# Palm-sized camera quadcopter

**Who it is for**
- Beginners who fly at home and in the garden, close to people and furniture, and want live video on a phone.
- They need a small ducted quadcopter that can be bumped, swapped to a fresh battery and flown on. The guard rings glow, so it can be followed at dusk.

**Flight targets**
- Size at any camera angle: at most 160 mm wide, 135 mm long, 55 mm high.
- Flying mass: 70 g.
- Hover: 0.08 h per charge, drawing 21 W at 3.7 V.
- Full thrust: at least 1.5 times its weight.
- It holds its place over a lit floor and notices walls ahead and to both sides.

**Camera**
- Aims from straight up to straight down, in 2 s or less.

**Handling**
- Battery changes without tools, with less than 10 N of thumb force, and cannot be fitted the wrong way round.
- Charges outside the aircraft from a 5 V, 500 mA USB port through a micro-USB B lead (mouth 6.9 x 1.85 mm).
- Takes a landing or bump of ten times its weight on any one foot or edge.
- Dry use, 0 to 40 °C.

**Business**
- 200,000 a year.
- Works cost: 22 US dollars, complete with battery.

**The maker**
- A plastic toy moulder with hand assembly.
- Moulds open along one straight line; there are no moving side cores.
- Assembly benches have one driver bit, so all screws share one diameter.

---

**What the targets mean in grams and amperes**

- 70 g is 17.5 g a rotor in a hover, and 26 g at 1.5 times the weight.
- 21 W / 3.7 V = 5.7 A. Over 0.08 h that is 0.45 Ah, so I take a 500 mAh cell.
- Ten times the weight is 7 N. I size for 8 N, because my mass estimate comes out above 70 g.

**1. A narrow body between four ducts**

The rotors stand 81 mm apart across and 59 mm apart lengthwise, in rings of 59.2 mm, so front and rear rings merge. The 48 mm bores leave 81 - 48 = 33 mm between left and right, and the 28.6 mm body fits there without covering a rotor.

- A square pattern of 81 mm would be 140 mm long, over the 135 mm limit.
- A 59 mm pitch across leaves 11 mm between the bores. The cell is 20 mm wide and would hang in the airstream.

**2. Lift from small discs**

The 43 mm propellers run 2.4 mm inside the duct wall. Ideal hover power at 70 g is 1.2 W a rotor (0.172^1.5 / √(2 x 1.2 x 0.00147)), 4.8 W in all. The 21 W therefore allows an overall efficiency of 23%.

Brushless motors would run more efficiently, but each needs a three-phase driver. The works cost first decided for 7 mm coreless brushed motors with one switch each. The winding is 22,000 rpm per volt, or 0.434 mN m per ampere. At the 2.8 A limit it gives 1.2 mN m; a hover at 70 g takes about 0.8.

I estimate 109 g of thrust on a full cell and 88 g at 3.8 V with warm windings. My 78 g estimate asks for 117 g, so both are short. Larger discs would help, and the envelope has some room, but they add mass where I am already over. A bench test comes before the tools are cut. The brushed motors must give way to brushless ones, which should also draw less in a hover and so fly longer and cooler; their mass, hover current and price, and their thrust within the cell's 12.5 A, have to be worked out first.

**3. Motor cups that are also the feet**

Each motor drops into a cup from above, and a snapped cap holds it. The cup's rounded foot is the landing foot, so there are no separate legs. Three struts, 2.8 mm high, carry the cup. Two are 1.5 mm wide; the third is 3.2 mm wide and hollow below for the motor leads.

For 8 N on one foot, each strut takes 2.7 N over 19.4 mm. Held at both ends, it bends with 26 N mm, and 26 / 1.96 mm³ = 13 MPa. ABS bears that.

The closed cup is a trade-off: it protects the motor but holds its heat. I estimate 75 to 97 °C at the can by the end of a flight, and up to 115 °C on cautious assumptions, against the 80 °C that ABS bears for long. A soft cup can drop a motor in flight. The brushless motors, whose outer shells turn, need open seats in the rotors' air and room for a third lead, and the controller must sense their heat and land the aircraft before the ABS reaches 80 °C. That costs flight time in the heat.

**4. Hollow rings that a straight mould can make**

A closed hollow ring cannot be drawn from a mould without side cores, so I split it. The white frame forms the lower half, with the duct wall up to the seam. A frosted cover on each side forms most of the top of two rings and of their rounded inlets; the shell forms the rest beside the body. A strip of nine LEDs lies inside each ring. The white shell closes the back of the body, and its side tongues are held down by the covers.

**5. Tilting the camera inside a 28.6 mm nose**

The head is 18.9 mm wide. A servo on its axis would add 14.5 mm and stick out of the nose, so the servo stands behind the head and drives it through three gears of module 0.4 with 16, 33 and 20 teeth. Two gears of the same ratio over the same 20.4 mm would need a 57-tooth head gear, which would break through the cheek.

- **Travel:** 180° at the head is 225° at the servo, which has 300°.
- **Speed:** 400°/s / 1.25 = 320°/s, so a full sweep takes 0.6 s.
- **Torque needed:** a spring washer brakes the head with 0.9 mN m so that it does not nod in the gear play. A 5 g head 5 mm out of balance adds 0.25. The drive is rated at 6 mN m.
- **Knocks:** the servo's clutch slips at 20 mN m, or 6.3 N at the pinion's 3.2 mm radius. Tooth stress is 6.3 / (1.6 x 0.4 x 0.3) = 33 MPa, which acetal bears.

The camera's leads leave through the hollow trunnion, so they only twist.

**6. A battery that slides in one way**

The pack enters the belly from the rear on six ramped hooks. A door with a loose pack would need a hinge and leave the plug to the user. Here the plug mates by itself at the end of travel. Side lugs 32 mm wide meet a 30.2 mm bay if the pack is offered tail first. A sunk thumb latch frees it.

Peak current is 4 x 2.8 A for the rotors plus about 0.8 A for the rest, or 12 A. The cell bears 12.5 A and the connector 15 A.

**7. Keeping servo, light and infrared leads apart**

One flight board carries the control, radio and motor switches. Servo and light plugs are of one series and the infrared plugs of another, with a different pitch and nose. Motor plugs are 1.15 mm thick and pass edge on up the cup's slot and through the floor. A downward camera holds position. Three infrared emitters flash in turn, so one receiver can tell the side.

**Making the pieces**

- **ABS, injection moulded:** frame, shell, covers, nose, chin, key, caps, head, bezel, tilt bracket and pack. One family of resin serves the cost aim. Every piece is shaped to leave a straight-opening mould: hooks and nibs have windows above them, and the hollow trunnion is split along its axis.
- **PA6, moulded:** propellers, for thin blades that give in a knock.
- **Acetal, moulded:** gears, fed at three points so that they come out round.
- **Acrylic, moulded:** the lens window.
- **Die-cut:** the PET icon panel and the foam pads.
- **FR4, etched, placed and reflowed:** flight board and charge board.
- **Bought:** motors, servo, cameras, video module, LED strips, infrared parts, connectors, cell, spring washer and 26 screws of 1.4 mm.

**Assembly**

1. Stand the motors in the frame, leads first; snap on the caps; lay in the lights and side emitters.
2. Screw down the flight board and plug in these leads.
3. Build the head, then the tilt unit, then the chin with its cameras. Screw the chin to the frame and plug in its leads.
4. Fit the nose, the shell and then the light covers, all screwed from below.
5. Press on the propellers and slide in the pack.

A propeller pulls off by hand. To change a motor, take off the pack, propeller, motor cap, covers and shell; the motor leaves with its plug on.

**Check against the brief**

- **Size:** met. 140.2 mm wide. The lens barrel's corner sweeps 15.8 mm about the tilt axis, which makes 122 mm long and 50 mm high at worst.
- **Mass 70 g:** missed. Bought parts come to 33 g before screws, and the estimate for the whole is 78 g with most walls already at 0.95 mm. I know no cheap cure: will the buyer accept 78 g, give or take what the brushless motors and their drivers change?
- **21 W:** missed. About 6 A x 3.7 V = 22 W at 70 g; at 78 g it is 6 x (78 / 70)^1.5 = 7 A, or 26 W, and more when hot.
- **0.08 h:** missed. That is 4.8 min; 0.5 Ah / 6 A = 5 min at 70 g, but 4.3 min at the 7 A of 78 g, and 3.3 min at the 9 A of hot motors and a low cell.
- **Thrust 1.5:** missed by estimate. 109 / 78 = 1.4 on a full cell and 88 / 78 = 1.13 warm; to be tested.
- **Holding place, noticing walls:** to be tested.
- **Camera range and time:** met by sum, 180° in 0.6 s. Up to 8° is lost in gear play on reversing, which the servo's spare travel covers.
- **Battery change:** 5 to 6 N by sum frees the latch, and the lugs block a reversed pack. The plug's grip is not in that sum: it has to be had from the connector's maker, and the force is to be tested against the 10 N.
- **USB charging:** 0.49 A nominal, only 2% under the port's 500 mA; to be tested with the charger's tolerance, and the charge board set lower if that goes over.
- **Ten-times landing or bump:** the struts hold by sum while the ABS is cool, which the hot cups put in doubt at the end of a flight until the motors change; the whole aircraft is to be tested.
- **0 to 40 °C:** missed at worst by estimate, because of the motor cups; to be tested.
- **One screw diameter, no side cores:** met.
- **22 dollars:** not costed. Simple moulds and one main resin serve it; brushless motors and their drivers count against it. Parts and bench time must be priced before release.
- **200,000 a year:** not shown; mould cavities and assembly hours have to be worked out.
- **Close to people:** the rings surround the blades from the side, but the ducts are open above and below. A finger can reach the blades, which turn about 3 mm below the top of a 48 mm bore. Whether they injure it has to be tested before release, and if so the ducts need grilles.
- **Live video, glow at dusk:** the Wi-Fi module and LED strips are in the model; range and brightness are to be tested.

**Motors too weak and too hot to release**

The model that follows still has the brushed motors in closed cups, and no landing ahead of the heat. Both changes hold up its release; the mass waits for the buyer's answer.

design.py (build123d, millimetres) builds the pieces and their assembly, and ends with product, the parts list, where each made piece names the folder of its shop programs. Its other words: bodies: what moves as one, the first standing still; joins: how the copies of a body hold; joints: a tree, each at 0 in the pose drawn; after: joints that move first; holds_by: the pair that keeps a setting, or hand, or load; stops: copies that meet at the end of a range; couples: gears, screws, belts and cables; followers: pushed along until they touch; cables: drawn only; order: each copy with the way it comes from, and how far; show: about six seconds of the product at work; comes_out: pulls right out; limbs: a latch, tab or flap that bends as part of its piece; yearly: how many are made in a year; spec: the ratings, loads, sizes and flows of such a product; drives: what moves each axis; tools: tool points with their payload; balances: it walks, flies, swims or balances. Part 1 of 2:

FILE: design.py
"""Palm-sized ducted camera quadcopter: four brushed rotors in lit guard rings, a tilting camera head, a slide-in battery."""

import math
from functools import cache

from build123d import *


# ---------------------------------------------------------------- mouldings and screws
WALL, STIFF_WALL = 0.95, 1.1
DRAFT, LONG_DRAFT = 0.75, 0.55
SEAM_GAP = 0.15
SCREW_D, SCREW_HEAD_D = 1.4, 2.7
PILOT_D, CLEAR_D, SINK_D = 1.1, 1.6, 2.9
SHORT_SCREW, MIDDLE_SCREW, LONG_SCREW = 4, 5, 10
PILOT_SPARE = 0.6
CRUSH, CRUSH_R, CRUSH_L = 0.1, 0.4, 2.8  # ribs that grip the motors

# ---------------------------------------------------------------- rotors and rings
ROTOR_X, ROTOR_Y = 40.5, 29.5
DUCT_R, RING_R = 24, 29.6
BELL_R, LIP_R, NOTCH_R = 4.1, 1.3, 2.8
FLOOR_Z, SEAM_Z, LIP_Z, RING_TOP = 21.3, 24.5, 27, 28.8
FRONT_ROOT, REAR_ROOT = -135, 123  # where each ring runs out on a tangent toward the body
BOWL = ((FLOOR_Z, 4), (22.3, 2.6), (24.2, 1.4), (LIP_Z, 0.4))  # height, set-back from the lip
SHOULDER_X = (33, 20, 15.5, 10.5)
SHOULDER_RISE = ((-62, 0.1), (-46.5, 1.2), (-31, 3.9), (-15.5, 4.6), (0, 4.6), (15.5, 4.1), (31, 2.8), (46.5, 0.7), (62, 0.1))
COVER_BRIDGE_X, COVER_ROOT_X = 26, 19.5
LUG_R, LUG_D, LUG_Z, LUG_SEAT_Z = 27.6, 3.8, 22.6, 23.4
LUG_ANGLES = (-60, 42)  # on a front ring; the rear rings mirror them
BRIDGE_SCREW, TAIL_SCREW = (30, 0), (16.9, 43.6)
PEG_X, PEG_D, PEG_Z = 38.2, 4.2, 17.5
STRUT_W, CHANNEL_STRUT_W, CHANNEL_W, STRUT_H = 1.5, 3.2, 1.4, 2.8
STRUT_HUB_Z, STRUT_RING_Z, STRUT_END = 16.4, 22.7, 25.6
CHANNEL_ANGLE = 120
WIRE_HOLE, WIRE_HOLE_W = (25.1, 29.7), 2  # the motor's plug passes edge on
KEEPER_RADII, KEEPER_L, KEEPER_T, KEEPER_GAP = (12.5, 21.5), 1.2, 0.7, 0.6  # pairs of nibs that keep the leads in the channel
COVER_PEG_R, COVER_PEG_D, COVER_PEG_Z, COVER_PEG_ANGLES = 26.7, 2, 26.2, (-10, -110)
COVER_RIB_ANGLES, DUCT_SEAM_ANGLES = (30, -20, -70, -120), (112, -116)

# 716 coreless motor
MOTOR_D, MOTOR_L, SHAFT_D, SHAFT_L, MOTOR_Z = 7, 16.7, 0.8, 4.3, 4.5
MOTOR_TOP = MOTOR_Z + MOTOR_L
POD_R, CUP_TOP, CATCH_Z, CATCH_W, CATCH_OUT = 4.6, 16.5, 14.4, 2.6, 0.28
LOOP_W, LOOP_LEG, LOOP_OUT, LOOP_TOP, LOOP_BAR, LOOP_RELIEF = 5.1, 1.1, 5.75, 20.1, 1.1, 2.6  # the legs bend by 0.22 over 4.9: a strain of 1.4% at most
CATCH_PLAY = 0.2  # under the catches, so that the loops snap in over the longest can
VENT_W, VENT_Z = 2.8, 19.5
HUB_Z, HUB_R, HUB_SIDE, HUB_H, HUB_BORE = 22.6, 3.25, 3.5, 6.5, 0.75
# radius, leading edge (across, height), trailing edge (across, height), thickness
BLADE = ((2.6, 1.0, 3.2, -1.7, 1.3, 1.0), (7, 1.8, 3.4, -4.0, 0.9, 0.85), (11.5, 2.3, 3.4, -5.2, 1.1, 0.75),
         (16.5, 2.4, 3.3, -3.9, 2.0, 0.65), (21.5, 1.8, 3.1, -1.1, 2.7, 0.5))
CAMBER = 0.05  # of the chord
BLADE_EDGE_R = 0.15  # round enough for the nylon to fill
PROP_ANGLE = 46
STRIP_SPAN, STRIP_H, STRIP_T, STRIP_LEDS = 224, 2.2, 0.25, 9

# ---------------------------------------------------------------- fuselage
BODY_W, NOSE_Z, CROSS_SEAM_Y = 14.3, 32.5, -12
OPENING_W = BODY_W + 0.25
# y, crown height, then the corners (x, z) from the crown's edge down
BACK_ROWS = ((-14, 46.4, (11.6, 44.6), (BODY_W, NOSE_Z)), (3, 45.0, (11.2, 43.3), (BODY_W, NOSE_Z)),
             (20, 42.3, (10.6, 40.6), (BODY_W, 31.6)), (37, 38.1, (9.7, 36.4), (BODY_W, 29.8)),
             (54, 32.4, (8.6, 30.7), (BODY_W, 27.3)))
NOSE_ROWS = ((-60, 42.2, (11.2, 41.0), (13.9, 38.0)), (-47.5, 44.5, (11.6, 43.1), (13.9, 39.9)),
             (-35, 46.0, (12.0, 44.5), (13.9, 41.2)), (-22.5, 46.6, (11.9, 44.9), (13.1, 42.0)),
             (-10, 46.2, (11.5, 44.4), (12.1, 42.0)))
TAIL_Y, TAIL_W, TAIL_CORNER_Y, TAIL_LEAN = 52, 9.8, 48, 8
TIP_Y, TIP_W, CHEEK_Y, TIP_BLOCK_Y, TIP_Z = -58, 11.4, -53.4, -51.8, 25.8
SLOT_W, SLOT_Y, SLOT_R = 10.1, -36.3, 1.2
SLIT_X, SLIT_W, SLIT_L = 4.4, 0.7, 3.5
TONGUE_W, TONGUE_L, TONGUE_Z, TAB_W, TAB_L = 3.75, 2.2, 45, 2, 1.8
TIP_SCREW, TIP_SEAT_Z = (11.8, -53.5), 26.8
EAR_SCREW, EAR_D, EAR_Z = (16.4, -43.3), 4.2, 22.3
CHIN_SCREW, CHIN_SEAT_Z = (17, -11.5), 20.2
PANEL_AT, PANEL_TILT, PANEL_SIZE, PANEL_R, PANEL_T, PLINTH_RIM = (0, 4.5, 45.2), -6.5, (10.6, 14.2), 0.6, 0.25, 1.1
KEY_Y, KEY_TOP, KEY_TILT, KEY_D, KEY_SEAT_Z, KEY_TRAVEL = 29, 40.3, -14, 4.5, 37.6, 0.25
KEY_PLAY = 0.4  # under the collar, so that no stack of tolerances holds the switch down
KEY_Z = KEY_SEAT_Z - KEY_PLAY

# ---------------------------------------------------------------- belly and battery
BELLY_Z, BAY_Y, CHIN_STEP_Y, FLOW_Z = 10.3, -6, -15, 15
BELLY_TOP, FLOW_TOP = BELLY_Z + STIFF_WALL, FLOW_Z + STIFF_WALL
CHIN_KEEL = ((BAY_Y + 1, BELLY_Z), (-20.5, BELLY_Z), (-23, FLOW_Z), (-33, FLOW_Z), (-37.6, EAR_Z), (-46, EAR_Z), (-51, TIP_Z), (TIP_Y - 1, TIP_Z))
FLOW_AT, FLOW_SIZE, PATCH_SIZE, PATCH_HOLE, FOAM_R = (-3.5, -28), 6, (19, 9.4, 0.5), 3.2, 0.8
RECEIVER_AT, RECEIVER_D = (-5, -13), 4
FRONT_EMITTER, SIDE_EMITTER = (6.5, -30.3, 18.4), (42.5, 0, 24.3)
VIDEO_Y, VIDEO_SIZE = -17.2, (23, 1, 22)
PACK_W, PACK_FOOT_W, PACK_TOP, RAIL_W, RAIL_END_Y = 13.8, 13.3, 20.2, 14.9, 41
PACK_Y = BAY_Y + 0.15
HOOK_YS, HOOK_L, HOOK_T, HOOK_Z = (1.25, 19, 36.5), 7.5, 1.2, PACK_TOP - 0.1
HOOK_RAMP = (2.5, 0.65)  # length and height of the lead-in; the pack's nose dips 0.25 between two hooks
TAIL_LUG_W, TAIL_LUG_YS = 16, (RAIL_END_Y + 0.3, RAIL_END_Y + 2.5)
LATCH_W, LATCH_ROOT_Y, LATCH_SLIT, BARB_Y, BARB_H, BARB_PLAY = 8, 6.6, 0.8, -7.7, 0.8, 0.3
LATCH_T, LATCH_SINK, LATCH_SWING, LATCH_ROOM_Z = 1.5, 0.4, 4.4, BELLY_TOP + 2.4  # 5 N on the front rib frees it
LATCH_TOP = BELLY_Z + LATCH_SINK + LATCH_T
CHARGER_W, CHARGER_YS, CHARGER_Z, CHARGER_T = 12.2, (-4.85, 6.6), 15, 0.8
CHARGER_TOP = CHARGER_Z + CHARGER_T
PACK_POST, PACK_POST_D, CHARGE_LAMP = (0, -1), 1.8, (-1.8, 4.9)
USB_AT, USB_SIZE = (-7, -5.5), (7.5, 5, 2.45)  # micro-USB B receptacle, by its mouth
POWER_X, POWER_PITCH, POWER_PIN_D = 7.5, 3.2, 1.3
POWER_SIZE, POWER_NOSE, POWER_PLUG, POWER_PLUG_Y = (7, 5.3, 3.6), (6.2, 5, 3), (8.2, 5), -7.3
POWER_Z = CHARGER_TOP + POWER_SIZE[2] / 2
POWER_POLES = (POWER_X - POWER_PITCH / 2, POWER_X + POWER_PITCH / 2)  # plus, minus
CELL_PADS_Y, THERMISTOR_PAD = 2.2, (-2.2, 1.9)
CELL_SIZE, CELL_Y, CELL_PAD = (20, 41, 8), 28.6, (14, 26, 1.2)

# ---------------------------------------------------------------- camera head and tilt drive
PIVOT_Y, PIVOT_Z = -47, 34
HEAD_W, HEAD_H, HEAD_TOP_FACET, HEAD_SIDE_FACET = 9.45, 9.7, 6, 6.8
HEAD_BACK, HEAD_SHOULDER, HEAD_NECK, HEAD_FACE = 10.3, 8.3, 11.3, 13
BARREL_R, BEZEL_R, WINDOW_R, BEZEL_SEAT = 9.2, 8.05, 7, 11
WINDOW_T, WINDOW_DOME, WINDOW_LAND = 1, 0.3, 1
CAMERA_SIZE, CAMERA_L, LENS_D, HEAD_SCREW_Z, SPIGOT = 8, 4.5, 6, 5.7, 0.8
DRIVE_PIN_D, DRIVE_FLATS, HOLLOW_PIN_D, HOLLOW_BORE = 3.2, 2.2, 4.4, 2.6
PLATE_X, GEAR_X, GEAR_W, GEAR_HUB_X = 9.8, 11.1, 1.6, 12.9
MODULE, HEAD_TEETH, IDLER_TEETH, PINION_TEETH, BACKLASH, GEAR_LINE = 0.4, 20, 33, 16, 0.05, -11.5
IDLER_REACH = MODULE * (HEAD_TEETH + IDLER_TEETH) / 2
PINION_REACH = IDLER_REACH + MODULE * (IDLER_TEETH + PINION_TEETH) / 2
IDLER_AT, PINION_AT = ((PIVOT_Y + r * math.cos(math.radians(GEAR_LINE)), PIVOT_Z + r * math.sin(math.radians(GEAR_LINE))) for r in (IDLER_REACH, PINION_REACH))
STUD_D, TILT, STOP_W, STOP_Z = 3, 90, 4, 23.6
RUN_PLAY, SPLIT_PLAY, BOSS_PLAY = 0.15, 0.2, 0.05  # idler's stud and driven trunnion; split trunnion; the servo's boss, which stands still
WASHER_SIZE, WASHER_ROOM, WASHER_PRESS = (4.5, 6.5, 0.1), 0.3, 0.2  # with the plates' give it presses with 0.7 N, and brakes the head with 0.9 mN m
SERVO_L, SERVO_W, SERVO_H, SERVO_BOSS_D, SERVO_SHAFT, SERVO_FLAT = 16.2, 8.2, 14.5, 5.4, 2.8, 0.9
SERVO_TOP = PINION_AT[1] - SERVO_W / 2 + SERVO_L
BACK_WALL_Y, SHELF_Z, SHELF_T, SHELF_END_Y, BRACKET_TOP = -32.6, 24.5, 1.3, -19.3, 43.2
PLATE_OUTLINE = ((-51.4, 28.6), (-43, SHELF_Z), (-25, SHELF_Z), (-22.7, 27.5), (-22.7, BRACKET_TOP), (-37, BRACKET_TOP), (-46.5, 41.6), (-51.4, 39))
PLATE_SCREWS, SHELF_SCREW = ((-33, 41.4), (-33, 26.6)), (7.6, -21.2)

# ---------------------------------------------------------------- flight board
BOARD_W, BOARD_YS, BOARD_R, BOARD_Z, BOARD_T = 12, (-12.5, 42), 1, 25.5, 0.8
BOARD_TOP = BOARD_Z + BOARD_T
BOARD_SCREWS, BOARD_PIN, BOARD_PIN_D = ((0, -2), (0, 38.5)), (0, 6), 2.2
BOARD_RESTS = ((9, -2.65), (9, 13.6), (9, 29))
# upright plugs: pitch, height and thickness of the header, and how far the plug stands out of it
PICOBLADE = (1.25, 4.2, 3.4, 1.3)  # Molex PicoBlade
JST_ZH = (1.5, 4.5, 3.5, 1.1)  # JST ZH for the infrared parts, so that their leads fit neither the servo's socket nor a light strip's
MOTOR_PITCH, MOTOR_SOCKET_SIZE, MOTOR_PLUG_SIZE = 1.2, (4.2, 4.5, 1.4), (3.2, 3.9, 1.15)  # Molex Pico-EZmate
MOTOR_SOCKET_X, MOTOR_SOCKET_YS = 8.9, {-1: 11, 1: 16.6}  # for the front and the rear rotors
LIGHT_SOCKET_X, LIGHT_SOCKET_PITCH, EMITTER_SOCKET_X = 9.6, 5.4, 9.4
# upright headers: x, y and turn
TILT_SOCKET, VIDEO_SOCKET, SENSOR_SOCKET, FRONT_EMITTER_SOCKET = (-8, -10.2, 0), (-4.7, 4.2, 90), (4.7, 4.8, -90), (-4.7, -2.5, -90)
SWITCH_SIZE, SWITCH_H = (4.2, 3.2, 2.25), 2.5
BARO_AT, BARO_SIZE, BARO_FOAM = (-8, 36.5), (2, 2.5, 1), (5, 5, 3.5)
ANTENNA_PAD = (10.2, 40.2)

SIDES = (1, -1)
ROTORS = ((-1, -1), (1, -1), (1, 1), (-1, 1))  # front left, front right, rear right, rear left
UP = (Align.CENTER, Align.CENTER, Align.MIN)
DOWN = (Align.CENTER, Align.CENTER, Align.MAX)


# ================================================================ drawing aids
def polar(r, angle, about=(0, 0)):
    return about[0] + r * math.cos(math.radians(angle)), about[1] + r * math.sin(math.radians(angle))


def lean(height, draft=DRAFT):
    return abs(height) * math.tan(math.radians(draft))


def both(*points):
    """Each point (x, y) and its image on the other side of the aircraft."""
    return [(side * x, y) for x, y in points for side in SIDES]


def mirrored(half):
    """A closed outline from its half at positive x."""
    return [*half, *((-x, y) for x, y in reversed(half))]


def brick(xs, ys, zs):
    (x0, x1), (y0, y1), (z0, z1) = sorted(xs), sorted(ys), sorted(zs)
    return Solid.make_box(x1 - x0, y1 - y0, z1 - z0, Plane((x0, y0, z0)))


def prism(outline, start, end, draft=0.0, plane=Plane.XY):
    """An outline drawn at start and extruded to end, narrowing by the draft."""
    wire = lambda points, level: Wire.make_polygon([plane.from_local_coords((*p, level)) for p in points])
    if not draft:
        return Solid.extrude(Face(wire(outline, start)), plane.z_dir * (end - start))
    clockwise = sum((b[0] - a[0]) * (b[1] + a[1]) for a, b in zip(outline, [*outline[1:], outline[0]]))
    narrow = inset_line([outline[-1], *outline, outline[0]], math.copysign(lean(end - start, draft), clockwise))[1:-1]
    sides = [Face(Wire.make_polygon([plane.from_local_coords(p) for p in ((*outline[k - 1], start), (*outline[k], start), (*narrow[k], end), (*narrow[k - 1], end))]))
             for k in range(len(outline))]
    return Solid(Shell([Face(wire(outline, start)), *sides, Face(wire(narrow, end))]))


def rib(xs, ys, root, tip, draft=0.6, plane=Plane.XY):
    (x0, x1), (y0, y1) = sorted(xs), sorted(ys)
    return prism([(x0, y0), (x1, y0), (x1, y1), (x0, y1)], root, tip, draft, plane)


def post(at, d, root, tip, draft=DRAFT, plane=Plane.XY):
    """A round boss or core pin, d across at its root."""
    foot = Plane(plane.from_local_coords((*at, root)), x_dir=plane.x_dir, z_dir=plane.z_dir * (tip - root))
    if not draft:
        return Solid.make_cylinder(d / 2, abs(tip - root), foot)
    return Solid.make_cone(d / 2, d / 2 - lean(tip - root, draft), abs(tip - root), foot)


def turned(profile, at=(0, 0)):
    """A profile of (radius, height) revolved about an upright axis."""
    face = Face(Wire.make_polygon([(r, 0, z) for r, z in profile]))
    return Solid.revolve(face, 360, Axis.Z).moved(Pos(*at))


def pilot(at, mouth, tip, plane=Plane.XY):
    """The cored hole for a thread-forming screw, with its lead-in."""
    way = math.copysign(1, tip - mouth)
    end = tip + way * PILOT_SPARE
    hole = turned([(0, mouth), (SCREW_D / 2, mouth), (PILOT_D / 2, mouth + way * 0.25), (PILOT_D / 2, end), (0, end)], at)
    return hole.moved(plane.location)


def screw_sink(at, foot, seat, top):
    """A counterbore from foot up to the seat of the head, and the clearance hole above it."""
    return turned([(0, foot), (SINK_D / 2, foot), (SINK_D / 2, seat), (CLEAR_D / 2, seat), (CLEAR_D / 2, top), (0, top)], at)


def crush_ribs(d, root, way):
    """Three beads along a bore, with a lead-in, that are crushed by a can of diameter d."""
    tip = root + way * CRUSH_L
    profile = [(0, root), (CRUSH_R, root), (CRUSH_R - 0.025, tip - way * 0.7), (0.15, tip), (0, tip)]
    return [turned(profile, polar(d / 2 - CRUSH + CRUSH_R, a)) for a in (60, 180, 300)]


def inset_line(points, by):
    """A polyline moved to its right by a wall's thickness."""
    ways = [(Vector(b) - Vector(a)).normalized() for a, b in zip(points, points[1:])]
    sides = [Vector(w.Y, -w.X) for w in ways]
    moved = [Vector(p) + (a + b) * (by / (1 + a.dot(b))) for p, a, b in zip(points, [sides[0], *sides], [*sides, sides[-1]])]
    return [(p.X, p.Y) for p in moved]


def across(shape):
    return shape.mirror(Plane.YZ)


def four_ways(shape):
    """What is drawn about the origin for the front right rotor, at all four rotors."""
    front = shape.moved(Pos(ROTOR_X, -ROTOR_Y))
    rear = front.mirror(Plane.XZ)
    return [front, rear, across(front), across(rear)]


def ring_points(r, angles):
    """Places on the front right ring, and their images on the rear one."""
    return [(x, way * y) for x, y in (polar(r, a, (ROTOR_X, -ROTOR_Y)) for a in angles) for way in SIDES]


def lug_points():
    return ring_points(LUG_R, LUG_ANGLES)


# ================================================================ the skin
def wing_plan(inset, z):
    """Two rings, the notch between them, and their tangents into the body."""
    r, root = RING_R - inset, 11
    front, rear = (ROTOR_X, -ROTOR_Y), (ROTOR_X, ROTOR_Y)
    notch = math.sqrt((RING_R + NOTCH_R) ** 2 - ROTOR_Y ** 2)
    meet = math.degrees(math.atan2(ROTOR_Y, notch))
    ahead, behind = polar(r, FRONT_ROOT, front), polar(r, REAR_ROOT, rear)
    roots = [(root, y + (x - root) / math.tan(math.radians(a))) for (x, y), a in ((behind, REAR_ROOT), (ahead, FRONT_ROOT))]
    with BuildSketch(Plane.XY.offset(z)) as plan:
        with BuildLine():
            Polyline(behind, *roots, ahead)
            ThreePointArc(ahead, polar(r, -45, front), polar(r, meet, front))
            ThreePointArc(polar(r, meet, front), (ROTOR_X + notch - NOTCH_R - inset, 0), polar(r, -meet, rear))
            ThreePointArc(polar(r, -meet, rear), polar(r, 45, rear), behind)
        make_face()
    return plan.sketch


@cache
def wing(inset=0.0):
    """The top of the right-hand rings with their bell mouths, and the shoulder that rises to the body."""
    top, far = RING_TOP - inset, ROTOR_X + RING_R + 5
    x0, x1, x2, x3 = (x - 0.4 * inset for x in SHOULDER_X)
    from_rotor = lambda edge: math.hypot((edge @ 0.5).X - ROTOR_X, abs((edge @ 0.5).Y) - ROTOR_Y)
    with BuildPart() as deck:
        for y, rise in SHOULDER_RISE:
            with BuildSketch(Plane.XZ.offset(-y)):
                with BuildLine():
                    Bezier((x0, top), (x1, top), (x2, top + 0.1 * rise), (x3, top + 1.9 * rise))
                    Polyline((x3, top + 1.9 * rise), (x3, 20), (far, 20), (far, top), (x0, top))
                make_face()
        loft()
        extrude(wing_plan(inset, SEAM_Z - inset), amount=20, mode=Mode.INTERSECT)
        with Locations((ROTOR_X, ROTOR_Y, SEAM_Z - 2), (ROTOR_X, -ROTOR_Y, SEAM_Z - 2)):
            Cone(DUCT_R + inset - lean(2), DUCT_R + inset + lean(18), 20, align=UP, mode=Mode.SUBTRACT)
        high = lambda edges: [e for e in edges if e.bounding_box().min.Z > top - 0.5]
        fillet([e for e in high(deck.edges()) if abs(from_rotor(e) - DUCT_R - inset) < 0.3], BELL_R - inset)
        rim = [f for f in deck.faces() if abs(f.normal_at().Z) < 1e-3 and f.center().X > 11.1 and from_rotor(f.edges()[0]) > DUCT_R + 2]
        fillet(high(e for f in rim for e in f.edges()), LIP_R - inset)
    return deck.part


def crowned(rows, foot, inset):
    """A smooth body through sections with an arched crown and flat flanks."""
    with BuildPart() as body:
        for y, crown, *corners in rows:
            tangent = (corners[0][0] / 2, crown)
            flank = inset_line([tangent, *corners, *foot], inset)[1:]
            with BuildSketch(Plane.XZ.offset(-y)):
                with BuildLine():
                    ThreePointArc(flank[0], (0, crown - inset), (-flank[0][0], flank[0][1]))
                    Polyline(*mirrored(flank))
                make_face()
        loft()
    return body.part


def tail_plan(width, front, inset=0.0):
    return mirrored(inset_line([(0, TAIL_Y), (TAIL_W, TAIL_Y), (width, TAIL_CORNER_Y), (width, front)], inset)[1:])


@cache
def back(inset=0.0):
    """The fuselage behind the cross seam."""
    with BuildPart() as body:
        add(crowned(BACK_ROWS, [(BODY_W + 0.15, 23)], inset))
        corner = (TAIL_W + 2 * (BODY_W - TAIL_W), 2 * TAIL_CORNER_Y - TAIL_Y)
        plan = mirrored(inset_line([(0, TAIL_Y), (TAIL_W, TAIL_Y), corner, (corner[0], -20)], inset)[1:])
        add(prism(plan, LIP_Z - 1 - inset, 48, TAIL_LEAN), mode=Mode.INTERSECT)
    return body.part


@cache
def top_skin(inset=0.0):
    with BuildPart() as skin:
        add([back(inset), wing(inset), across(wing(inset))])
    return skin.part


def under_lip():
    """What the lower frame fills under the lips of the rings."""
    with BuildPart() as room:
        add(brick((-90, 90), (-80, 80), (20, LIP_Z)))
        with GridLocations(2 * ROTOR_X, 2 * ROTOR_Y, 2, 2):
            Cylinder(DUCT_R + 2.6, 30, align=UP, mode=Mode.SUBTRACT)
    return room.part


def cover_plan(grow):
    """The part of the right wing that is a light cover."""
    a, b, y = COVER_BRIDGE_X - grow, COVER_ROOT_X - grow, ROTOR_Y
    return [(80, -70), (80, 70), (b, 70), (b, y + 3), (a, y - 3), (a, 3 - y), (b, -y - 3), (b, -70)]


def cover_room():
    return prism(cover_plan(SEAM_GAP / 2 + 0.1), 34, 22, DRAFT)


def shell_room():
    """What is left to the shell, seen from the right light cover."""
    return prism([(-80, -70), (-80, 70), *cover_plan(-SEAM_GAP / 2 - 0.1)[2:]], 40, 22, DRAFT)


def nose_opening():
    return rib((-OPENING_W, OPENING_W), (-70, CROSS_SEAM_Y + 0.35), SEAM_Z - 1, 48, 0.6)


@cache
def cheek_profile():
    """The rounded, chamfered front of the cheeks."""
    with BuildPart() as body:
        out = BODY_W + 0.4
        setback = (CHEEK_Y - TIP_Y) * (out - TIP_W) / (BODY_W - TIP_W)
        for x, back_by in ((-out, setback), (-TIP_W, 0), (TIP_W, 0), (out, setback)):
            front, r = TIP_Y + back_by, 10 - 0.6 * back_by
            centre = (front + 0.1 + r, NOSE_Z + 1)
            with BuildSketch(Plane.YZ.offset(x)):
                with BuildLine():
                    arc = ThreePointArc(*(polar(r, a, centre) for a in (180, 150, 120)))
                    Polyline(arc @ 1, (polar(r, 120, centre)[0] + 19, polar(r, 120, centre)[1] + 11), (0, 55), (0, 10), (front - 0.25, 10), arc @ 0)
                make_face()
        loft(ruled=True)
    return body.part


def nose_body(inset=0.0):
    return crowned(NOSE_ROWS, [(BODY_W + 0.03, NOSE_Z - 0.5 - inset)], inset)


def head_slot(low, high):
    """The slot that the head swings in; it widens upward."""
    with BuildPart() as slot:
        with BuildSketch(Plane.XY.offset(high)):
            with Locations((0, SLOT_Y)):
                RectangleRounded(2 * (SLOT_W + lean(high - NOSE_Z, 0.6)), 30, SLOT_R, align=(Align.CENTER, Align.MAX))
        extrude(amount=low - high, taper=0.6)
    return slot.part


@cache
def bowl(inset=0.0):
    """The underside of the rings, and the floor between them."""
    rows = inset_line([(z, -back_by) for z, back_by in (*BOWL, (LIP_Z + 1.5, 0))], inset)
    rows = rows if inset else rows[:-1]
    with BuildPart() as half:
        loft([wing_plan(-r, z) for z, r in rows])
        if inset:
            split(bisect_by=Plane.XY.offset(FLOOR_Z + inset))
    with BuildPart() as body:
        add([half.part, across(half.part)])
        add(prism(tail_plan(BODY_W, -30, inset + 0.1), LIP_Z + inset, FLOOR_Z + inset, 2))
    return body.part


# ================================================================ lower frame
def strut_top(r):
    return STRUT_HUB_Z + (STRUT_RING_Z - STRUT_HUB_Z) * (r - POD_R) / (DUCT_R - POD_R)


def strut(width):
    inner, wall = POD_R - 0.7, DUCT_R + 0.4
    side = [(POD_R, STRUT_HUB_Z), (wall, strut_top(wall)), (wall, FLOOR_Z + 0.3), (STRUT_END, FLOOR_Z + 0.3),
            (STRUT_END - 0.5, strut_top(STRUT_END) - STRUT_H - 0.1), (inner, strut_top(inner) - STRUT_H), (inner, STRUT_HUB_Z)]
    return prism(side, -width / 2, width / 2, plane=Plane.XZ)


def over_keepers(out):
    """The room above the nibs in the wide strut, from so far above its lower edge."""
    rooms = []
    for r in KEEPER_RADII:
        ends = (r - KEEPER_L / 2, r + KEEPER_L / 2)
        side = [*((a, strut_top(a) - STRUT_H + out) for a in ends), *((a, strut_top(a) + 0.5) for a in reversed(ends))]
        rooms += [prism(side, s * KEEPER_GAP / 2, s * (CHANNEL_W / 2 + 0.08), plane=Plane.XZ).rotate(Axis.Z, CHANNEL_ANGLE) for s in SIDES]
    return rooms


def lead_channel():
    """The way of the motor's leads and their flat plug: through the ledge under the can, up the cup's slot, under the wide strut, through the floor."""
    level, deck = POD_R + (FLOOR_Z + WALL - STRUT_HUB_Z) * (DUCT_R - POD_R) / (STRUT_RING_Z - STRUT_HUB_Z), FLOOR_Z + WALL + 0.1
    side = [(1.8, 0), (1.8, MOTOR_Z + 0.2), (3.2, MOTOR_Z + 0.2), (3.2, strut_top(3.2) - WALL), (level, FLOOR_Z), (WIRE_HOLE[0], FLOOR_Z),
            (WIRE_HOLE[0], deck), (STRUT_END + 1, deck), (STRUT_END + 1, 0)]
    plan = rib((1, 29), (-CHANNEL_W / 2 - 0.16, CHANNEL_W / 2 + 0.16), 0, 23, 0.55)
    hole = brick((STRUT_END + 0.1, WIRE_HOLE[1]), (-WIRE_HOLE_W / 2, WIRE_HOLE_W / 2), (FLOOR_Z - 0.1, deck))
    return (prism(side, -2, 2, plane=Plane.XZ) & plan).solid().fuse(hole).rotate(Axis.Z, CHANNEL_ANGLE).cut(*over_keepers(-0.3))


def motor_seat():
    """A drafted bore whose ribs grip the foot of the can; the cap grips its top."""
    r = MOTOR_D / 2
    bore = turned([(0, 2.2), (1.4, 2.2), (2.6, 3.0), (2.7, MOTOR_Z), (r, MOTOR_Z), (r + 0.14, CUP_TOP - 0.3), (r + 0.3, CUP_TOP), (0, CUP_TOP)])
    return bore.cut(*crush_ribs(MOTOR_D, MOTOR_Z, 1))


def pod():
    """A motor cup with its foot and catches, three struts, and the duct wall that they hang from."""
    with BuildPart() as part:
        with BuildSketch(Plane.XZ):
            with BuildLine():
                Polyline((0, 0), (1.1, 0), (1.9, 1.3), (POD_R - 0.15, 2.9), (POD_R, CATCH_Z), (POD_R, CUP_TOP), (0, CUP_TOP), close=True)
            corners = make_face().vertices()
            fillet([v for v in corners if 1 < v.X < 1.2 or 2 < v.Y < 3], 0.9)
        revolve(axis=Axis.Z)
        add(turned([(DUCT_R - 0.05, FLOOR_Z), (DUCT_R + WALL, FLOOR_Z), (DUCT_R + WALL, SEAM_Z), (DUCT_R, SEAM_Z)]))
        add([strut(CHANNEL_STRUT_W if a == CHANNEL_ANGLE else STRUT_W).rotate(Axis.Z, a) for a in (0, 120, 240)])
        catch = turned([(POD_R - 0.5, CATCH_Z), (POD_R + CATCH_OUT, CATCH_Z), (POD_R + CATCH_OUT, CATCH_Z + 0.5), (POD_R - 0.1, CUP_TOP - 0.1), (POD_R - 0.5, CUP_TOP - 0.1)])
        catch = (catch & brick((0, 6), (-CATCH_W / 2, CATCH_W / 2), (0, 20))).solid()
        add([catch.rotate(Axis.Z, a) for a in (60, 180, 300)])
        add(motor_seat(), mode=Mode.SUBTRACT)
        seam = prism([(DUCT_R - 0.2, -0.3), (DUCT_R + 0.15, 0), (DUCT_R - 0.2, 0.3)], FLOOR_Z + 0.7, SEAM_Z)
        add([seam.rotate(Axis.Z, a) for a in DUCT_SEAM_ANGLES], mode=Mode.SUBTRACT)
    return part.part


def frame_screws():
    return both(*lug_points(), BRIDGE_SCREW, TAIL_SCREW)


def hook_window(y, side):
    """The window over a hook of the battery bay; its floor is the hook's top, which runs out in a ramp toward the mouth."""
    front, rear, top = y - HOOK_L / 2, y + HOOK_L / 2, FLOOR_Z + WALL + 0.1
    outline = [(front, HOOK_Z), (rear - HOOK_RAMP[0], HOOK_Z), (rear, HOOK_Z - HOOK_RAMP[1]), (rear, top), (front, top)]
    return prism(outline, side * (PACK_W + 0.2), side * (RAIL_W + 0.2), plane=Plane.YZ)


def frame_pockets_above():
    """What the upper half of the mould sinks into the frame."""
    x, _, z = SIDE_EMITTER
    return [*(post(at, LUG_D, SEAM_Z, LIP_Z + 1, 0) for at in frame_screws()),
            *(post(at, PEG_D - 2 * WALL, FLOOR_Z + WALL + 0.1, PEG_Z + 1.2, 3) for at in both((PEG_X, 0))),
            *(rib((s * (x + 5.3), s * (x + 12)), (-1.7, 1.7), LIP_Z + 1, z - 1.4, 1) for s in SIDES),
            *(hook_window(y, s) for s in SIDES for y in HOOK_YS), *(window for room in over_keepers(KEEPER_T) for window in four_ways(room))]


def frame_pockets_below():
    """What the lower half of the mould sinks into the frame."""
    x, y = EAR_SCREW
    r = EAR_D / 2 + 0.15
    ear = post(EAR_SCREW, 2 * r + 0.15, FLOOR_Z - 1, LIP_Z + 1, 0.6).fuse(rib((12, x), (y - 8, y + r + 0.1), FLOOR_Z - 1, LIP_Z + 1))
    return [*four_ways(lead_channel()), ear, across(ear),
            *(screw_sink(at, FLOOR_Z - 0.1, LUG_SEAT_Z, SEAM_Z) for at in frame_screws()),
            *(pilot(at, FLOOR_Z, CHIN_SEAT_Z + SHORT_SCREW) for at in both(CHIN_SCREW))]


def chin_opening():
    return rib((-OPENING_W - 0.05, OPENING_W + 0.05), (-70, BAY_Y - 1.25), FLOOR_Z - 0.5, LIP_Z + 1, 0.6)


def end_wall(outline, y):
    """A drafted wall across the battery bay, that hangs from the first point of its outline."""
    top, thick = outline[0][1], 1.15
    return (prism(outline, -y - 2, -y + 2, plane=Plane.XZ) & rib((-15, 15), (y - thick / 2, y + thick / 2), top, BELLY_TOP, 0.6)).solid()


def arch(x, width, foot, top):
    """A drafted notch in the lower edge of such a wall."""
    r = width / 2 + 0.1
    return [(x - r - 0.08, foot), (x - r, top + 0.1), (x + r, top + 0.1), (x + r + 0.08, foot)]


def bay_wall():
    """It lets the latch and the nose of the pack's socket through, and shields the plug from all else."""
    top, foot, inner, latch = FLOOR_Z + 0.1, 12.2, 13.1, LATCH_W / 2 + 0.4
    return end_wall([(-inner, top), (-foot, BELLY_TOP + 1.2), (1.2 - foot, BELLY_TOP + 0.1), (-latch, BELLY_TOP + 0.1), (-latch, LATCH_ROOM_Z),
                     *arch(POWER_X, POWER_NOSE[0] + 0.3, LATCH_ROOM_Z, POWER_Z + POWER_NOSE[2] / 2 + 0.2), (foot, LATCH_ROOM_Z), (inner, top)], BAY_Y - 0.6)


def make_frame():
    deck = FLOOR_Z + WALL
    with BuildPart() as frame:
        add(bowl())
        add(bowl(WALL).cut(*(post(at, LUG_D, SEAM_Z, FLOOR_Z, 0) for at in both(*lug_points(), TAIL_SCREW))), mode=Mode.SUBTRACT)
        with GridLocations(2 * ROTOR_X, 2 * ROTOR_Y, 2, 2):
            Cylinder(DUCT_R + WALL / 2, 30, align=UP, mode=Mode.SUBTRACT)
        add(four_ways(pod()))
        add(chin_opening(), mode=Mode.SUBTRACT)
        # screw lugs, and the pegs under the bridges
        add([post(at, LUG_D, SEAM_Z, LUG_Z, 0) for at in both(*lug_points())])
        add([post(at, LUG_D + 0.7, deck - 0.1, SEAM_Z, 0) for at in both(BRIDGE_SCREW)])
        add([turned([(0, PEG_Z), (0.9, PEG_Z), (1.6, PEG_Z + 0.4), (PEG_D / 2 - 0.1, PEG_Z + 1.2), (PEG_D / 2, deck - 0.1), (0, deck - 0.1)], at) for at in both((PEG_X, 0))])
        # posts for the flight board and the chin, cradles for the side emitters
        add([post(at, 3.1, deck - 0.1, BOARD_Z) for at in (*BOARD_SCREWS, *both(CHIN_SCREW))])
        add([post(at, 1.5, deck - 0.1, BOARD_Z) for at in both(*BOARD_RESTS)])
        add(post(BOARD_PIN, BOARD_PIN_D + 0.2, deck - 0.1, LIP_Z, 1.5))
        x, _, z = SIDE_EMITTER
        cradle = brick((x + 1.6, x + 3), (-2.5, 2.5), (deck - 0.1, z)) - post((0, z), 3.06, x, x + 4, 0, Plane.YZ)
        add([cradle, across(cradle)])
        # battery bay: end wall, skirts and hooks
        add(bay_wall())
        low = HOOK_Z - HOOK_T
        add([brick((s * (RAIL_W + 0.2), s * (RAIL_W + 0.2 + WALL)), (BAY_Y, RAIL_END_Y), (low, FLOOR_Z + 0.1)) for s in SIDES])
        for y in HOOK_YS:
            hook = prism([(PACK_W + 0.2, y - HOOK_L / 2), (PACK_W + 0.2, y + HOOK_L / 2 - 1), (RAIL_W + 0.2, y + HOOK_L / 2), (RAIL_W + 0.2, y - HOOK_L / 2)], low, HOOK_Z)
            add([hook, across(hook)])
        add([*frame_pockets_above(), *(pilot(at, BOARD_Z, BOARD_TOP - SHORT_SCREW) for at in BOARD_SCREWS)], mode=Mode.SUBTRACT)
        add(frame_pockets_below(), mode=Mode.SUBTRACT)
    return frame.part


# ================================================================ shell and light covers
PANEL_PLANE = Plane(Pos(*PANEL_AT) * Rot(PANEL_TILT, 0, 0))


def hollow_top(solid, room, screws):
    """Takes the room out of a piece of the top skin, and leaves a boss over each screw."""
    with BuildPart() as part:
        add(solid)
        add(under_lip(), mode=Mode.SUBTRACT)
        add(room.cut(*(post(at, LUG_D - 0.05, LIP_Z, 33, 0) for at in screws)), mode=Mode.SUBTRACT)
        add([post(at, LUG_D - 0.25, LIP_Z, SEAM_Z) for at in screws])
        add([pilot(at, SEAM_Z, LUG_SEAT_Z + SHORT_SCREW - 0.1) for at in screws], mode=Mode.SUBTRACT)
    return part.part


def key_hole():
    return post((0, KEY_Y), KEY_D + 0.5, 42, KEY_SEAT_Z, 0.6)


def make_shell():
    with BuildPart() as shell:
        add(hollow_top(top_skin().cut(cover_room(), across(cover_room())), top_skin(WALL), both(EAR_SCREW, TAIL_SCREW)))
        add(nose_opening(), mode=Mode.SUBTRACT)
        # plinth and recess of the icon panel
        with BuildPart(mode=Mode.PRIVATE) as plinth:
            with BuildSketch(PANEL_PLANE.offset(-1.6)):
                RectangleRounded(PANEL_SIZE[0] + 2 * PLINTH_RIM + 0.9, PANEL_SIZE[1] + 2 * PLINTH_RIM + 0.9, 1.7)
            extrude(amount=1.6, taper=18)
        add(plinth.part - back(WALL / 2))
        with BuildSketch(PANEL_PLANE):
            RectangleRounded(PANEL_SIZE[0] + 0.3, PANEL_SIZE[1] + 0.3, 0.7)
        extrude(amount=-PANEL_T, taper=10, mode=Mode.SUBTRACT)
        # collar of the power key, with a notch that clocks it
        add(post((0, KEY_Y), KEY_D + 2.4, KEY_SEAT_Z, 42, 0) & back(WALL / 2))
        add([key_hole(), brick((-0.65, 0.65), (KEY_Y - 4, KEY_Y), (KEY_SEAT_Z - 1, KEY_SEAT_Z + 1.1))], mode=Mode.SUBTRACT)
        # tongues that the light covers hold down
        x, z = COVER_BRIDGE_X, RING_TOP - WALL - 0.05
        tongue = prism([(x - 2, z - WALL), (x + TAB_L, z - WALL), (x + TAB_L, z), (x - 0.08, z), (x - 0.08, z + 0.6), (x - 2, z + 0.7)], -TAB_W, TAB_W, plane=Plane.XZ)
        add([tongue, across(tongue)])
    return shell.part


@cache
def make_right_light_cover():
    with BuildPart() as cover:
        # ribs brace the inner wall over the light strip, and pegs centre the cover in the frame's rim
        pegs = ring_points(COVER_PEG_R, COVER_PEG_ANGLES)
        brace = brick((DUCT_R + 0.5, DUCT_R + WALL + 0.7), (-0.4, 0.4), (SEAM_Z + 0.1, RING_TOP))
        braces = [copy for a in COVER_RIB_ANGLES for copy in four_ways(brace.rotate(Axis.Z, a))[:2]]
        room = wing(WALL).cut(*braces, *(post(at, COVER_PEG_D, COVER_PEG_Z, RING_TOP, 0) for at in pegs))
        add(hollow_top(wing().cut(shell_room()), room, [*lug_points(), BRIDGE_SCREW]))
        add([post(at, COVER_PEG_D, LIP_Z, COVER_PEG_Z, 0) for at in pegs])
    return cover.part


def make_left_light_cover():
    with BuildPart() as cover:
        add(across(make_right_light_cover()))
    return cover.part


def make_icon_panel():
    with BuildPart() as panel:
        with BuildSketch():
            RectangleRounded(*PANEL_SIZE, PANEL_R)
        extrude(amount=PANEL_T)
    return panel.part


def make_power_key():
    """It rests on the switch; its origin is the face of the flange that keeps it under the shell."""
    top = Plane(Pos(0, 0, KEY_TOP - KEY_Z) * Rot(KEY_TILT, 0, 0))
    stem = BOARD_TOP + SWITCH_H - KEY_Z
    with BuildPart() as key:
        add(post((0, 0), KEY_D, 0, 4.4, 1))
        split(bisect_by=top, keep=Keep.BOTTOM)
        chamfer(key.faces().sort_by(Axis.Z)[-1].edges(), 0.2)
        Cylinder(KEY_D / 2 + 1, WALL, align=DOWN)
        add(brick((-0.45, 0.45), (-KEY_D / 2 - 0.9, 0), (0, WALL)))
        add(post((0, 0), 2.6, -WALL, stem))
        add(post((0, 0), 1.4, 0.05, -0.25, 30, top), mode=Mode.SUBTRACT)
    return key.part


# ================================================================ nose and chin
def behind_tips(top, bottom):
    """All that lies behind the solid tips of the cheeks; it narrows toward bottom."""
    return rib((-20, 20), (TIP_BLOCK_Y, 10), top, bottom)


def behind_seam():
    return prism([(CROSS_SEAM_Y + 0.1, NOSE_Z - 1), (0, NOSE_Z - 1), (0, 48), (CROSS_SEAM_Y - 0.08, 48)], -20, 20, plane=Plane.YZ)


def nose_slits():
    return [rib((x - SLIT_W / 2, x + SLIT_W / 2), (CROSS_SEAM_Y - SLIT_L, CROSS_SEAM_Y + 1), 47, 44.5, 1) for x in (SLIT_X, -SLIT_X)]


def make_nose():
    with BuildPart() as nose:
        add(nose_body())
        add(cheek_profile(), mode=Mode.INTERSECT)
        split(bisect_by=Plane.XY.offset(NOSE_Z))
        add(nose_body(WALL) & behind_tips(NOSE_Z - 0.5, 48), mode=Mode.SUBTRACT)
        add([head_slot(NOSE_Z - 1, 48), behind_seam(), *nose_slits()], mode=Mode.SUBTRACT)
        # the tongue between the slits hooks under the shell; two pins hold the video board down
        y, z, w = CROSS_SEAM_Y, TONGUE_Z, TONGUE_W
        add(prism([(y - 2.4, z - WALL), (y + TONGUE_L, z - WALL), (y + TONGUE_L, z - 0.2), (y + 1.2, z), (y - 0.07, z), (y - 0.09, z + 0.85), (y - 2.4, z + 0.85)], -w, w, plane=Plane.YZ))
        add([post((x, VIDEO_Y), 1.7, 45.1, BELLY_TOP + VIDEO_SIZE[2] + 0.05) for x in (8.5, -8.5)])
        add([pilot(at, NOSE_Z, TIP_SEAT_Z + LONG_SCREW) for at in both(TIP_SCREW)], mode=Mode.SUBTRACT)
    return nose.part


def belly_section(flank, inset, top):
    """A tub across the aircraft, with rounded bilges."""
    with BuildSketch(Plane.XZ.offset(-60)) as section:
        Polygon(*mirrored([(PACK_FOOT_W - inset, BELLY_Z + inset), *flank, top]), align=None)
        fillet(section.vertices().group_by(Axis.Y)[0], 2 - inset)
    return section.sketch

@cache
def chin_body(inset=0.0):
    flank = [(BODY_W - 1.15 * inset, FLOOR_Z), (BODY_W + 0.1 - 1.18 * inset, SEAM_Z)]
    keel = inset_line(CHIN_KEEL, inset)
    with BuildPart() as body:
        extrude(belly_section(flank, inset, (BODY_W - inset, NOSE_Z + inset)), amount=125)
        add(prism([*keel, (keel[-1][0], 40), (keel[0][0], 40)], -20, 20, plane=Plane.YZ), mode=Mode.INTERSECT)
    return body.part


def behind_chin():
    rim = FLOOR_Z + WALL
    side = [(BAY_Y, BELLY_Z - 1), (5, BELLY_Z - 1), (5, 35), (CHIN_STEP_Y - 0.5, 35), (CHIN_STEP_Y, rim), (BAY_Y - 1.6, rim), (BAY_Y - 1.6, FLOOR_Z - 0.1), (BAY_Y - 0.15, FLOOR_Z - 0.1)]
    return prism(side, -20, 20, plane=Plane.YZ)


def shelf_faces(x):
    """The heights of the drafted shelf of the tilt bracket, under and over a screw."""
    taper = lean(PLATE_X - x, LONG_DRAFT)
    return SHELF_Z + taper, SHELF_Z + SHELF_T - taper


def chin_pockets_above():
    floor = BELLY_TOP
    x, y, z = FRONT_EMITTER
    return [head_slot(FLOOR_Z - 2, NOSE_Z + 1), behind_chin(),
            *(brick((s * (STOP_W - 0.15), s * (SLOT_W - 0.3)), (SLOT_Y - 1, SLOT_Y + 2), (FLOOR_Z - 0.9, SEAM_Z)) for s in SIDES),
            rib((x - 1.7, x + 1.7), (y - 7, y - 2.5), SEAM_Z, FLOW_Z + 0.3),
            post(FLOW_AT, 4.6, FLOW_TOP + 0.1, FLOW_Z - 0.1, 0), post(RECEIVER_AT, RECEIVER_D + 0.2, floor + 0.1, BELLY_Z - 0.1, 0),
            brick((-LATCH_W / 2 + 0.7, LATCH_W / 2 - 0.7), (BARB_Y - 2, BARB_Y + BARB_PLAY), (BELLY_Z - 0.1, floor + 0.1)),
            *(post(at, CLEAR_D + 0.15, NOSE_Z, TIP_SEAT_Z, 0.6) for at in both(TIP_SCREW))]


def chin_pockets_below():
    x, y = TIP_SCREW
    sink = post(TIP_SCREW, SINK_D, TIP_Z - 0.1, TIP_SEAT_Z, 0).fuse(brick((SLOT_W - 0.2, x), (y - SINK_D / 2, y + SINK_D / 2), (TIP_Z - 0.1, TIP_SEAT_Z)))
    return [sink, across(sink), *(screw_sink(at, EAR_Z - 0.1, LUG_SEAT_Z, SEAM_Z) for at in both(EAR_SCREW)),
            *(post(at, CLEAR_D, CHIN_SEAT_Z, FLOOR_Z, 0) for at in both(CHIN_SCREW))]


def make_chin():
    floor, shelf = BELLY_TOP, FLOW_TOP
    with BuildPart() as chin:
        add(chin_body())
        add(cheek_profile(), mode=Mode.INTERSECT)
        # posts of the tilt bracket and guides of the video board
        guides = [rib((s * 10.4, s * 15), (VIDEO_Y + w * 0.55, VIDEO_Y + w * 1.95), BELLY_Z, 22) for s in SIDES for w in SIDES]
        guides += [rib((s * (VIDEO_SIZE[0] / 2 + 0.05), s * 15), (VIDEO_Y - 1, VIDEO_Y + 1), BELLY_Z, 22) for s in SIDES]
        posts = [post(at, 3.7, BELLY_Z, shelf_faces(at[0])[0]) for at in both(SHELF_SCREW)]
        # rests under the bracket's side plates, and the wall that the lens barrel meets just past straight down
        posts += [rib((s * (PLATE_X - 0.3), s * 15), (-42, -40.3), FLOOR_Z, SHELF_Z) for s in SIDES]
        posts.append(rib((-STOP_W, STOP_W), (SLOT_Y - 1, SLOT_Y + 1.4), FLOW_Z, STOP_Z))
        # a wall behind the battery plug takes the push of the pack off its solder joints
        y = POWER_PLUG_Y - POWER_PLUG[1] - 0.03
        posts.append(rib((POWER_POLES[0] - 1, 15), (y - 1.2, y), BELLY_Z, POWER_Z))
        add((chin_body(STIFF_WALL) & behind_tips(NOSE_Z + 0.5, BELLY_Z)).cut(*guides, *posts), mode=Mode.SUBTRACT)
        for (x, y), low, high in ((EAR_SCREW, EAR_Z, SEAM_Z), (CHIN_SCREW, CHIN_SEAT_Z, FLOOR_Z)):
            ear = post((x, y), EAR_D, low, high, 0).fuse(brick((BODY_W - 0.6, x), (y - EAR_D / 2, y + EAR_D / 2), (low, high)))
            add([ear, across(ear)])
        # seats of the downward camera and the front emitter
        with BuildSketch(Plane.XY.offset(shelf - 0.1)):
            with Locations(FLOW_AT):
                Rectangle(FLOW_SIZE + 0.2 + 2 * STIFF_WALL, FLOW_SIZE + 0.2 + 2 * STIFF_WALL)
                Rectangle(FLOW_SIZE + 0.2, FLOW_SIZE + 0.2, mode=Mode.SUBTRACT)
        extrude(amount=1.8)
        x, y, z = FRONT_EMITTER
        add(brick((x - 2.5, x + 2.5), (y - 2.4, y - 1.2), (shelf - 0.1, z)) - post((x, z), 3.06, -y, 4 - y, 0, Plane.XZ))
        add([*chin_pockets_above(), *(pilot(at, shelf_faces(at[0])[0], shelf_faces(at[0])[1] - MIDDLE_SCREW) for at in both(SHELF_SCREW))], mode=Mode.SUBTRACT)
        add(chin_pockets_below(), mode=Mode.SUBTRACT)
    return chin.part


def make_flow_patch():
    with BuildPart() as patch:
        with BuildSketch():
            RectangleRounded(*PATCH_SIZE[:2], FOAM_R)
            with Locations((FLOW_AT[0], 0)):
                Circle(PATCH_HOLE / 2, mode=Mode.SUBTRACT)
        extrude(amount=PATCH_SIZE[2])
    return patch.part


# ================================================================ motor caps and propellers
def cap_vents():
    vent = rib((2.9, 7), (-VENT_W / 2, VENT_W / 2), MOTOR_TOP + WALL + 0.1, VENT_Z, 2)
    return [vent.rotate(Axis.Z, a).moved(Pos(0, 0, -CUP_TOP)) for a in (0, 120, 240)]


def cap_loop_windows():
    """The room between the legs of each loop, where the cup's catch shows."""
    window = rib((0, 7), (LOOP_LEG - LOOP_W / 2 - 0.04, LOOP_W / 2 - LOOP_LEG + 0.04), 4, CATCH_Z - CUP_TOP - CATCH_PLAY) - post((0, 0), 2 * POD_R, -4, 5, 0)
    return [window.rotate(Axis.Z, a) for a in (60, 180, 300)]


def cap_loop_reliefs():
    """Notches behind the legs of the loops, which make them long springs."""
    bore = post((0, 0), 2 * POD_R + 0.1, -1, 5, 0.6)
    notches = [(rib((2, 7), (s * (LOOP_W / 2 - LOOP_LEG - 0.15), s * (LOOP_W / 2 + 0.15)), -0.1, LOOP_RELIEF, 1.5) & bore).solid() for s in SIDES]
    return [notch.rotate(Axis.Z, a) for notch in notches for a in (60, 180, 300)]


def make_motor_cap():
    """Its origin is the rim that stands on the cup."""
    inside, bore = MOTOR_TOP - CUP_TOP, MOTOR_D / 2 + 0.03
    low, high = CATCH_Z - CUP_TOP - CATCH_PLAY - LOOP_BAR, LOOP_TOP - CUP_TOP
    with BuildPart() as cap:
        with BuildSketch(Plane.XZ):
            Polygon((1.6, inside), (bore, inside), (bore + 0.06, 0.3), (bore + 0.25, 0), (POD_R, 0), (POD_R - 0.1, inside + 0.5), (POD_R - 0.5, inside + WALL), (1.6, inside + WALL), align=None)
        revolve(axis=Axis.Z)
        hoop = turned([(POD_R + 0.35, low), (LOOP_OUT, low), (LOOP_OUT - 0.08, high - 0.5), (POD_R - 0.2, high), (POD_R - 0.2, 0), (POD_R + 0.06, 0), (POD_R + 0.09, low + 0.4)])
        loop = (hoop & rib((0, 7), (-LOOP_W / 2, LOOP_W / 2), low, high)).solid()
        add([loop.rotate(Axis.Z, a).cut(window) for a, window in zip((60, 180, 300), cap_loop_windows())])
        add(crush_ribs(MOTOR_D, inside, -1))
        add([*cap_vents(), *cap_loop_reliefs()], mode=Mode.SUBTRACT)
    return cap.part


def camber_line(row):
    """The centres of a blade section's two edges, its crest, and the way out of its upper face."""
    _, lead_y, lead_z, trail_y, trail_z, _ = row
    lead, trail = Vector(lead_y - BLADE_EDGE_R, lead_z), Vector(trail_y + BLADE_EDGE_R, trail_z)
    chord = lead - trail
    out = Vector(-chord.Y, chord.X)
    return lead, trail, trail + chord * 0.55 + out * CAMBER, out.normalized()


def blade():
    """One blade along x, for a rotor that turns anticlockwise."""
    with BuildPart() as part:
        for row in BLADE:
            r, lead_y, lead_z, trail_y, trail_z, thick = row
            lead, trail, crest, out = camber_line(row)
            edge, belly = out * BLADE_EDGE_R, out * (thick / 2)
            with BuildSketch(Plane.YZ.offset(r)):
                with BuildLine():
                    ThreePointArc(lead + edge, crest + belly, trail + edge)
                    ThreePointArc(trail + edge, (trail_y, trail_z), trail - edge)
                    ThreePointArc(trail - edge, crest - belly, lead - edge)
                    ThreePointArc(lead - edge, (lead_y, lead_z), lead + edge)
                make_face()
        loft()
    return part.part


def hub_hollow():
    return turned([(1.35, 0), (HUB_R - 1, 0), (HUB_R - 1.05, 2.9), (1.8, 3.8), (1.4, 3.8)])


@cache
def make_anticlockwise_propeller():
    with BuildPart() as propeller:
        with BuildSketch(Plane.XZ):
            with BuildLine():
                Polyline((0.5, HUB_H), (0, HUB_H), (0, 0), (HUB_R - 0.3, 0), (HUB_R, 0.7), (HUB_R, HUB_SIDE))
                ThreePointArc((HUB_R, HUB_SIDE), (2.3, 5.25), (0.5, HUB_H))
            make_face()
        revolve(axis=Axis.Z)
        with PolarLocations(0, 2):
            add(blade())
        add(hub_hollow(), mode=Mode.SUBTRACT)
        # the whole wall of the stock 0.75 bore grips the 0.8 shaft
        Cylinder(HUB_BORE / 2, MOTOR_TOP + SHAFT_L - HUB_Z, align=UP, mode=Mode.SUBTRACT)
        Cone(HUB_BORE / 2 + 0.2, HUB_BORE / 2 - 0.1, 0.45, align=UP, mode=Mode.SUBTRACT)
    return propeller.part


def make_clockwise_propeller():
    with BuildPart() as propeller:
        add(make_anticlockwise_propeller())
        mirror(about=Plane.XZ, mode=Mode.REPLACE)
    return propeller.part


# ================================================================ camera head; its origin is on the tilt axis, the lens looks along -y
def octagon(shrink):
    w, h, top, side = HEAD_W - shrink, HEAD_H - shrink, HEAD_TOP_FACET - 0.36 * shrink, HEAD_SIDE_FACET - 0.47 * shrink
    return mirrored([(top, h), (w, side), (w, -side), (top, -h)])


def head_front_body(inset=0.0):
    shoulder = octagon(inset + lean(HEAD_SHOULDER, 1.2))
    r, neck = BARREL_R - 1.2 * inset, HEAD_NECK - 1.2 * inset
    angles = [math.degrees(math.atan2(z, x)) for x, z in shoulder]
    with BuildPart() as body:
        with BuildSketch(Plane.XZ.offset(HEAD_SHOULDER)):
            Polygon(*shoulder, align=None)
        with BuildSketch(Plane.XZ.offset(neck)):
            with BuildLine():
                for a, b in zip(angles, [*angles[1:], angles[0]]):
                    ThreePointArc(polar(r, a), polar(r, a - (a - b) % 360 / 2), polar(r, b))
            make_face()
        loft(ruled=True)
        with BuildSketch(Plane.XZ):
            Polygon(*octagon(inset), align=None)
        with BuildSketch(Plane.XZ.offset(HEAD_SHOULDER)):
            Polygon(*shoulder, align=None)
        loft(ruled=True)
    return body.part


def trunnions():
    """Both trunnions, whole: the right one has flats for the gear, the left one is hollow for the camera's leads."""
    end = GEAR_X + GEAR_W
    with BuildPart() as pins:
        # the spring washer bears on the left collar, and holds the right one against the bracket
        add([post((0, 0), HOLLOW_PIN_D + 1.4, s * (HEAD_W - STIFF_WALL), s * x, 0, Plane.YZ) for s, x in zip(SIDES, (PLATE_X, PLATE_X - WASHER_ROOM))])
        add([post((0, 0), DRIVE_PIN_D, HEAD_W, end, 0, Plane.YZ), post((0, 0), HOLLOW_PIN_D, -HEAD_W, -GEAR_X, 0, Plane.YZ)])
        chamfer([e for e in pins.edges() if abs(e.center().X - end) < 0.01 or abs(e.center().X + GEAR_X) < 0.01], 0.25)
        add([brick((GEAR_X, end), (-2, 2), (s * DRIVE_FLATS / 2, s * 2)) for s in SIDES], mode=Mode.SUBTRACT)
    return pins.part


def lead_bore():
    return post((0, 0), HOLLOW_BORE, 1.5 - HEAD_W, -GEAR_X - 0.1, 0, Plane.YZ)


def make_head_front():
    wall = HEAD_NECK - 1.2 * STIFF_WALL
    with BuildPart() as head:
        add(head_front_body())
        rim = turned([(0, HEAD_NECK), (BARREL_R, HEAD_NECK), (BARREL_R - 0.03, HEAD_FACE - 0.25), (BARREL_R - 0.28, HEAD_FACE), (0, HEAD_FACE)])
        add(rim.moved(Plane.XZ.location))
        # screw bosses with their webs, and the ribs that locate the camera
        inside = [post((0, s * HEAD_SCREW_Z), 3.25, wall + 0.1, -SPIGOT, 0.6, Plane.XZ) for s in SIDES]
        webs = [rib((-0.6, 0.6), (s * HEAD_SCREW_Z, s * 10), wall + 0.1, 0, 0.6, Plane.XZ) for s in SIDES]
        webs += [brick((s * (CAMERA_SIZE / 2 + 0.1), s * (CAMERA_SIZE / 2 + 0.1 + STIFF_WALL)), (-wall - 0.1, 2.5 - wall), (-3, 3)) for s in SIDES]
        add(head_front_body(STIFF_WALL).cut(*webs), mode=Mode.SUBTRACT)
        add(inside)
        add(trunnions() - brick((-20, 0), (0, 5), (-5, 5)))
        add([post((0, 0), 2 * BEZEL_R + 0.1, BEZEL_SEAT, HEAD_FACE + 1, 0, Plane.XZ), post((0, 0), LENS_D + 0.2, wall - 0.1, HEAD_FACE, 0, Plane.XZ), lead_bore()], mode=Mode.SUBTRACT)
        add([pilot((0, s * HEAD_SCREW_Z), -SPIGOT, SHORT_SCREW - SPIGOT - 1, Plane.XZ) for s in SIDES], mode=Mode.SUBTRACT)
    return head.part


def head_rear_body(inset=0.0):
    return prism(octagon(inset), 0, inset - HEAD_BACK, 2, Plane.XZ)


def head_screw_wells():
    return [post((0, s * HEAD_SCREW_Z), SINK_D + 0.3, -HEAD_BACK - 0.1, -SPIGOT - 1, 0.6, Plane.XZ) for s in SIDES]


def trunnion_notch():
    return post((0, 0), HOLLOW_PIN_D + 1.5, HEAD_W - 1.5, HEAD_W + 0.1, 0, Plane.YZ)
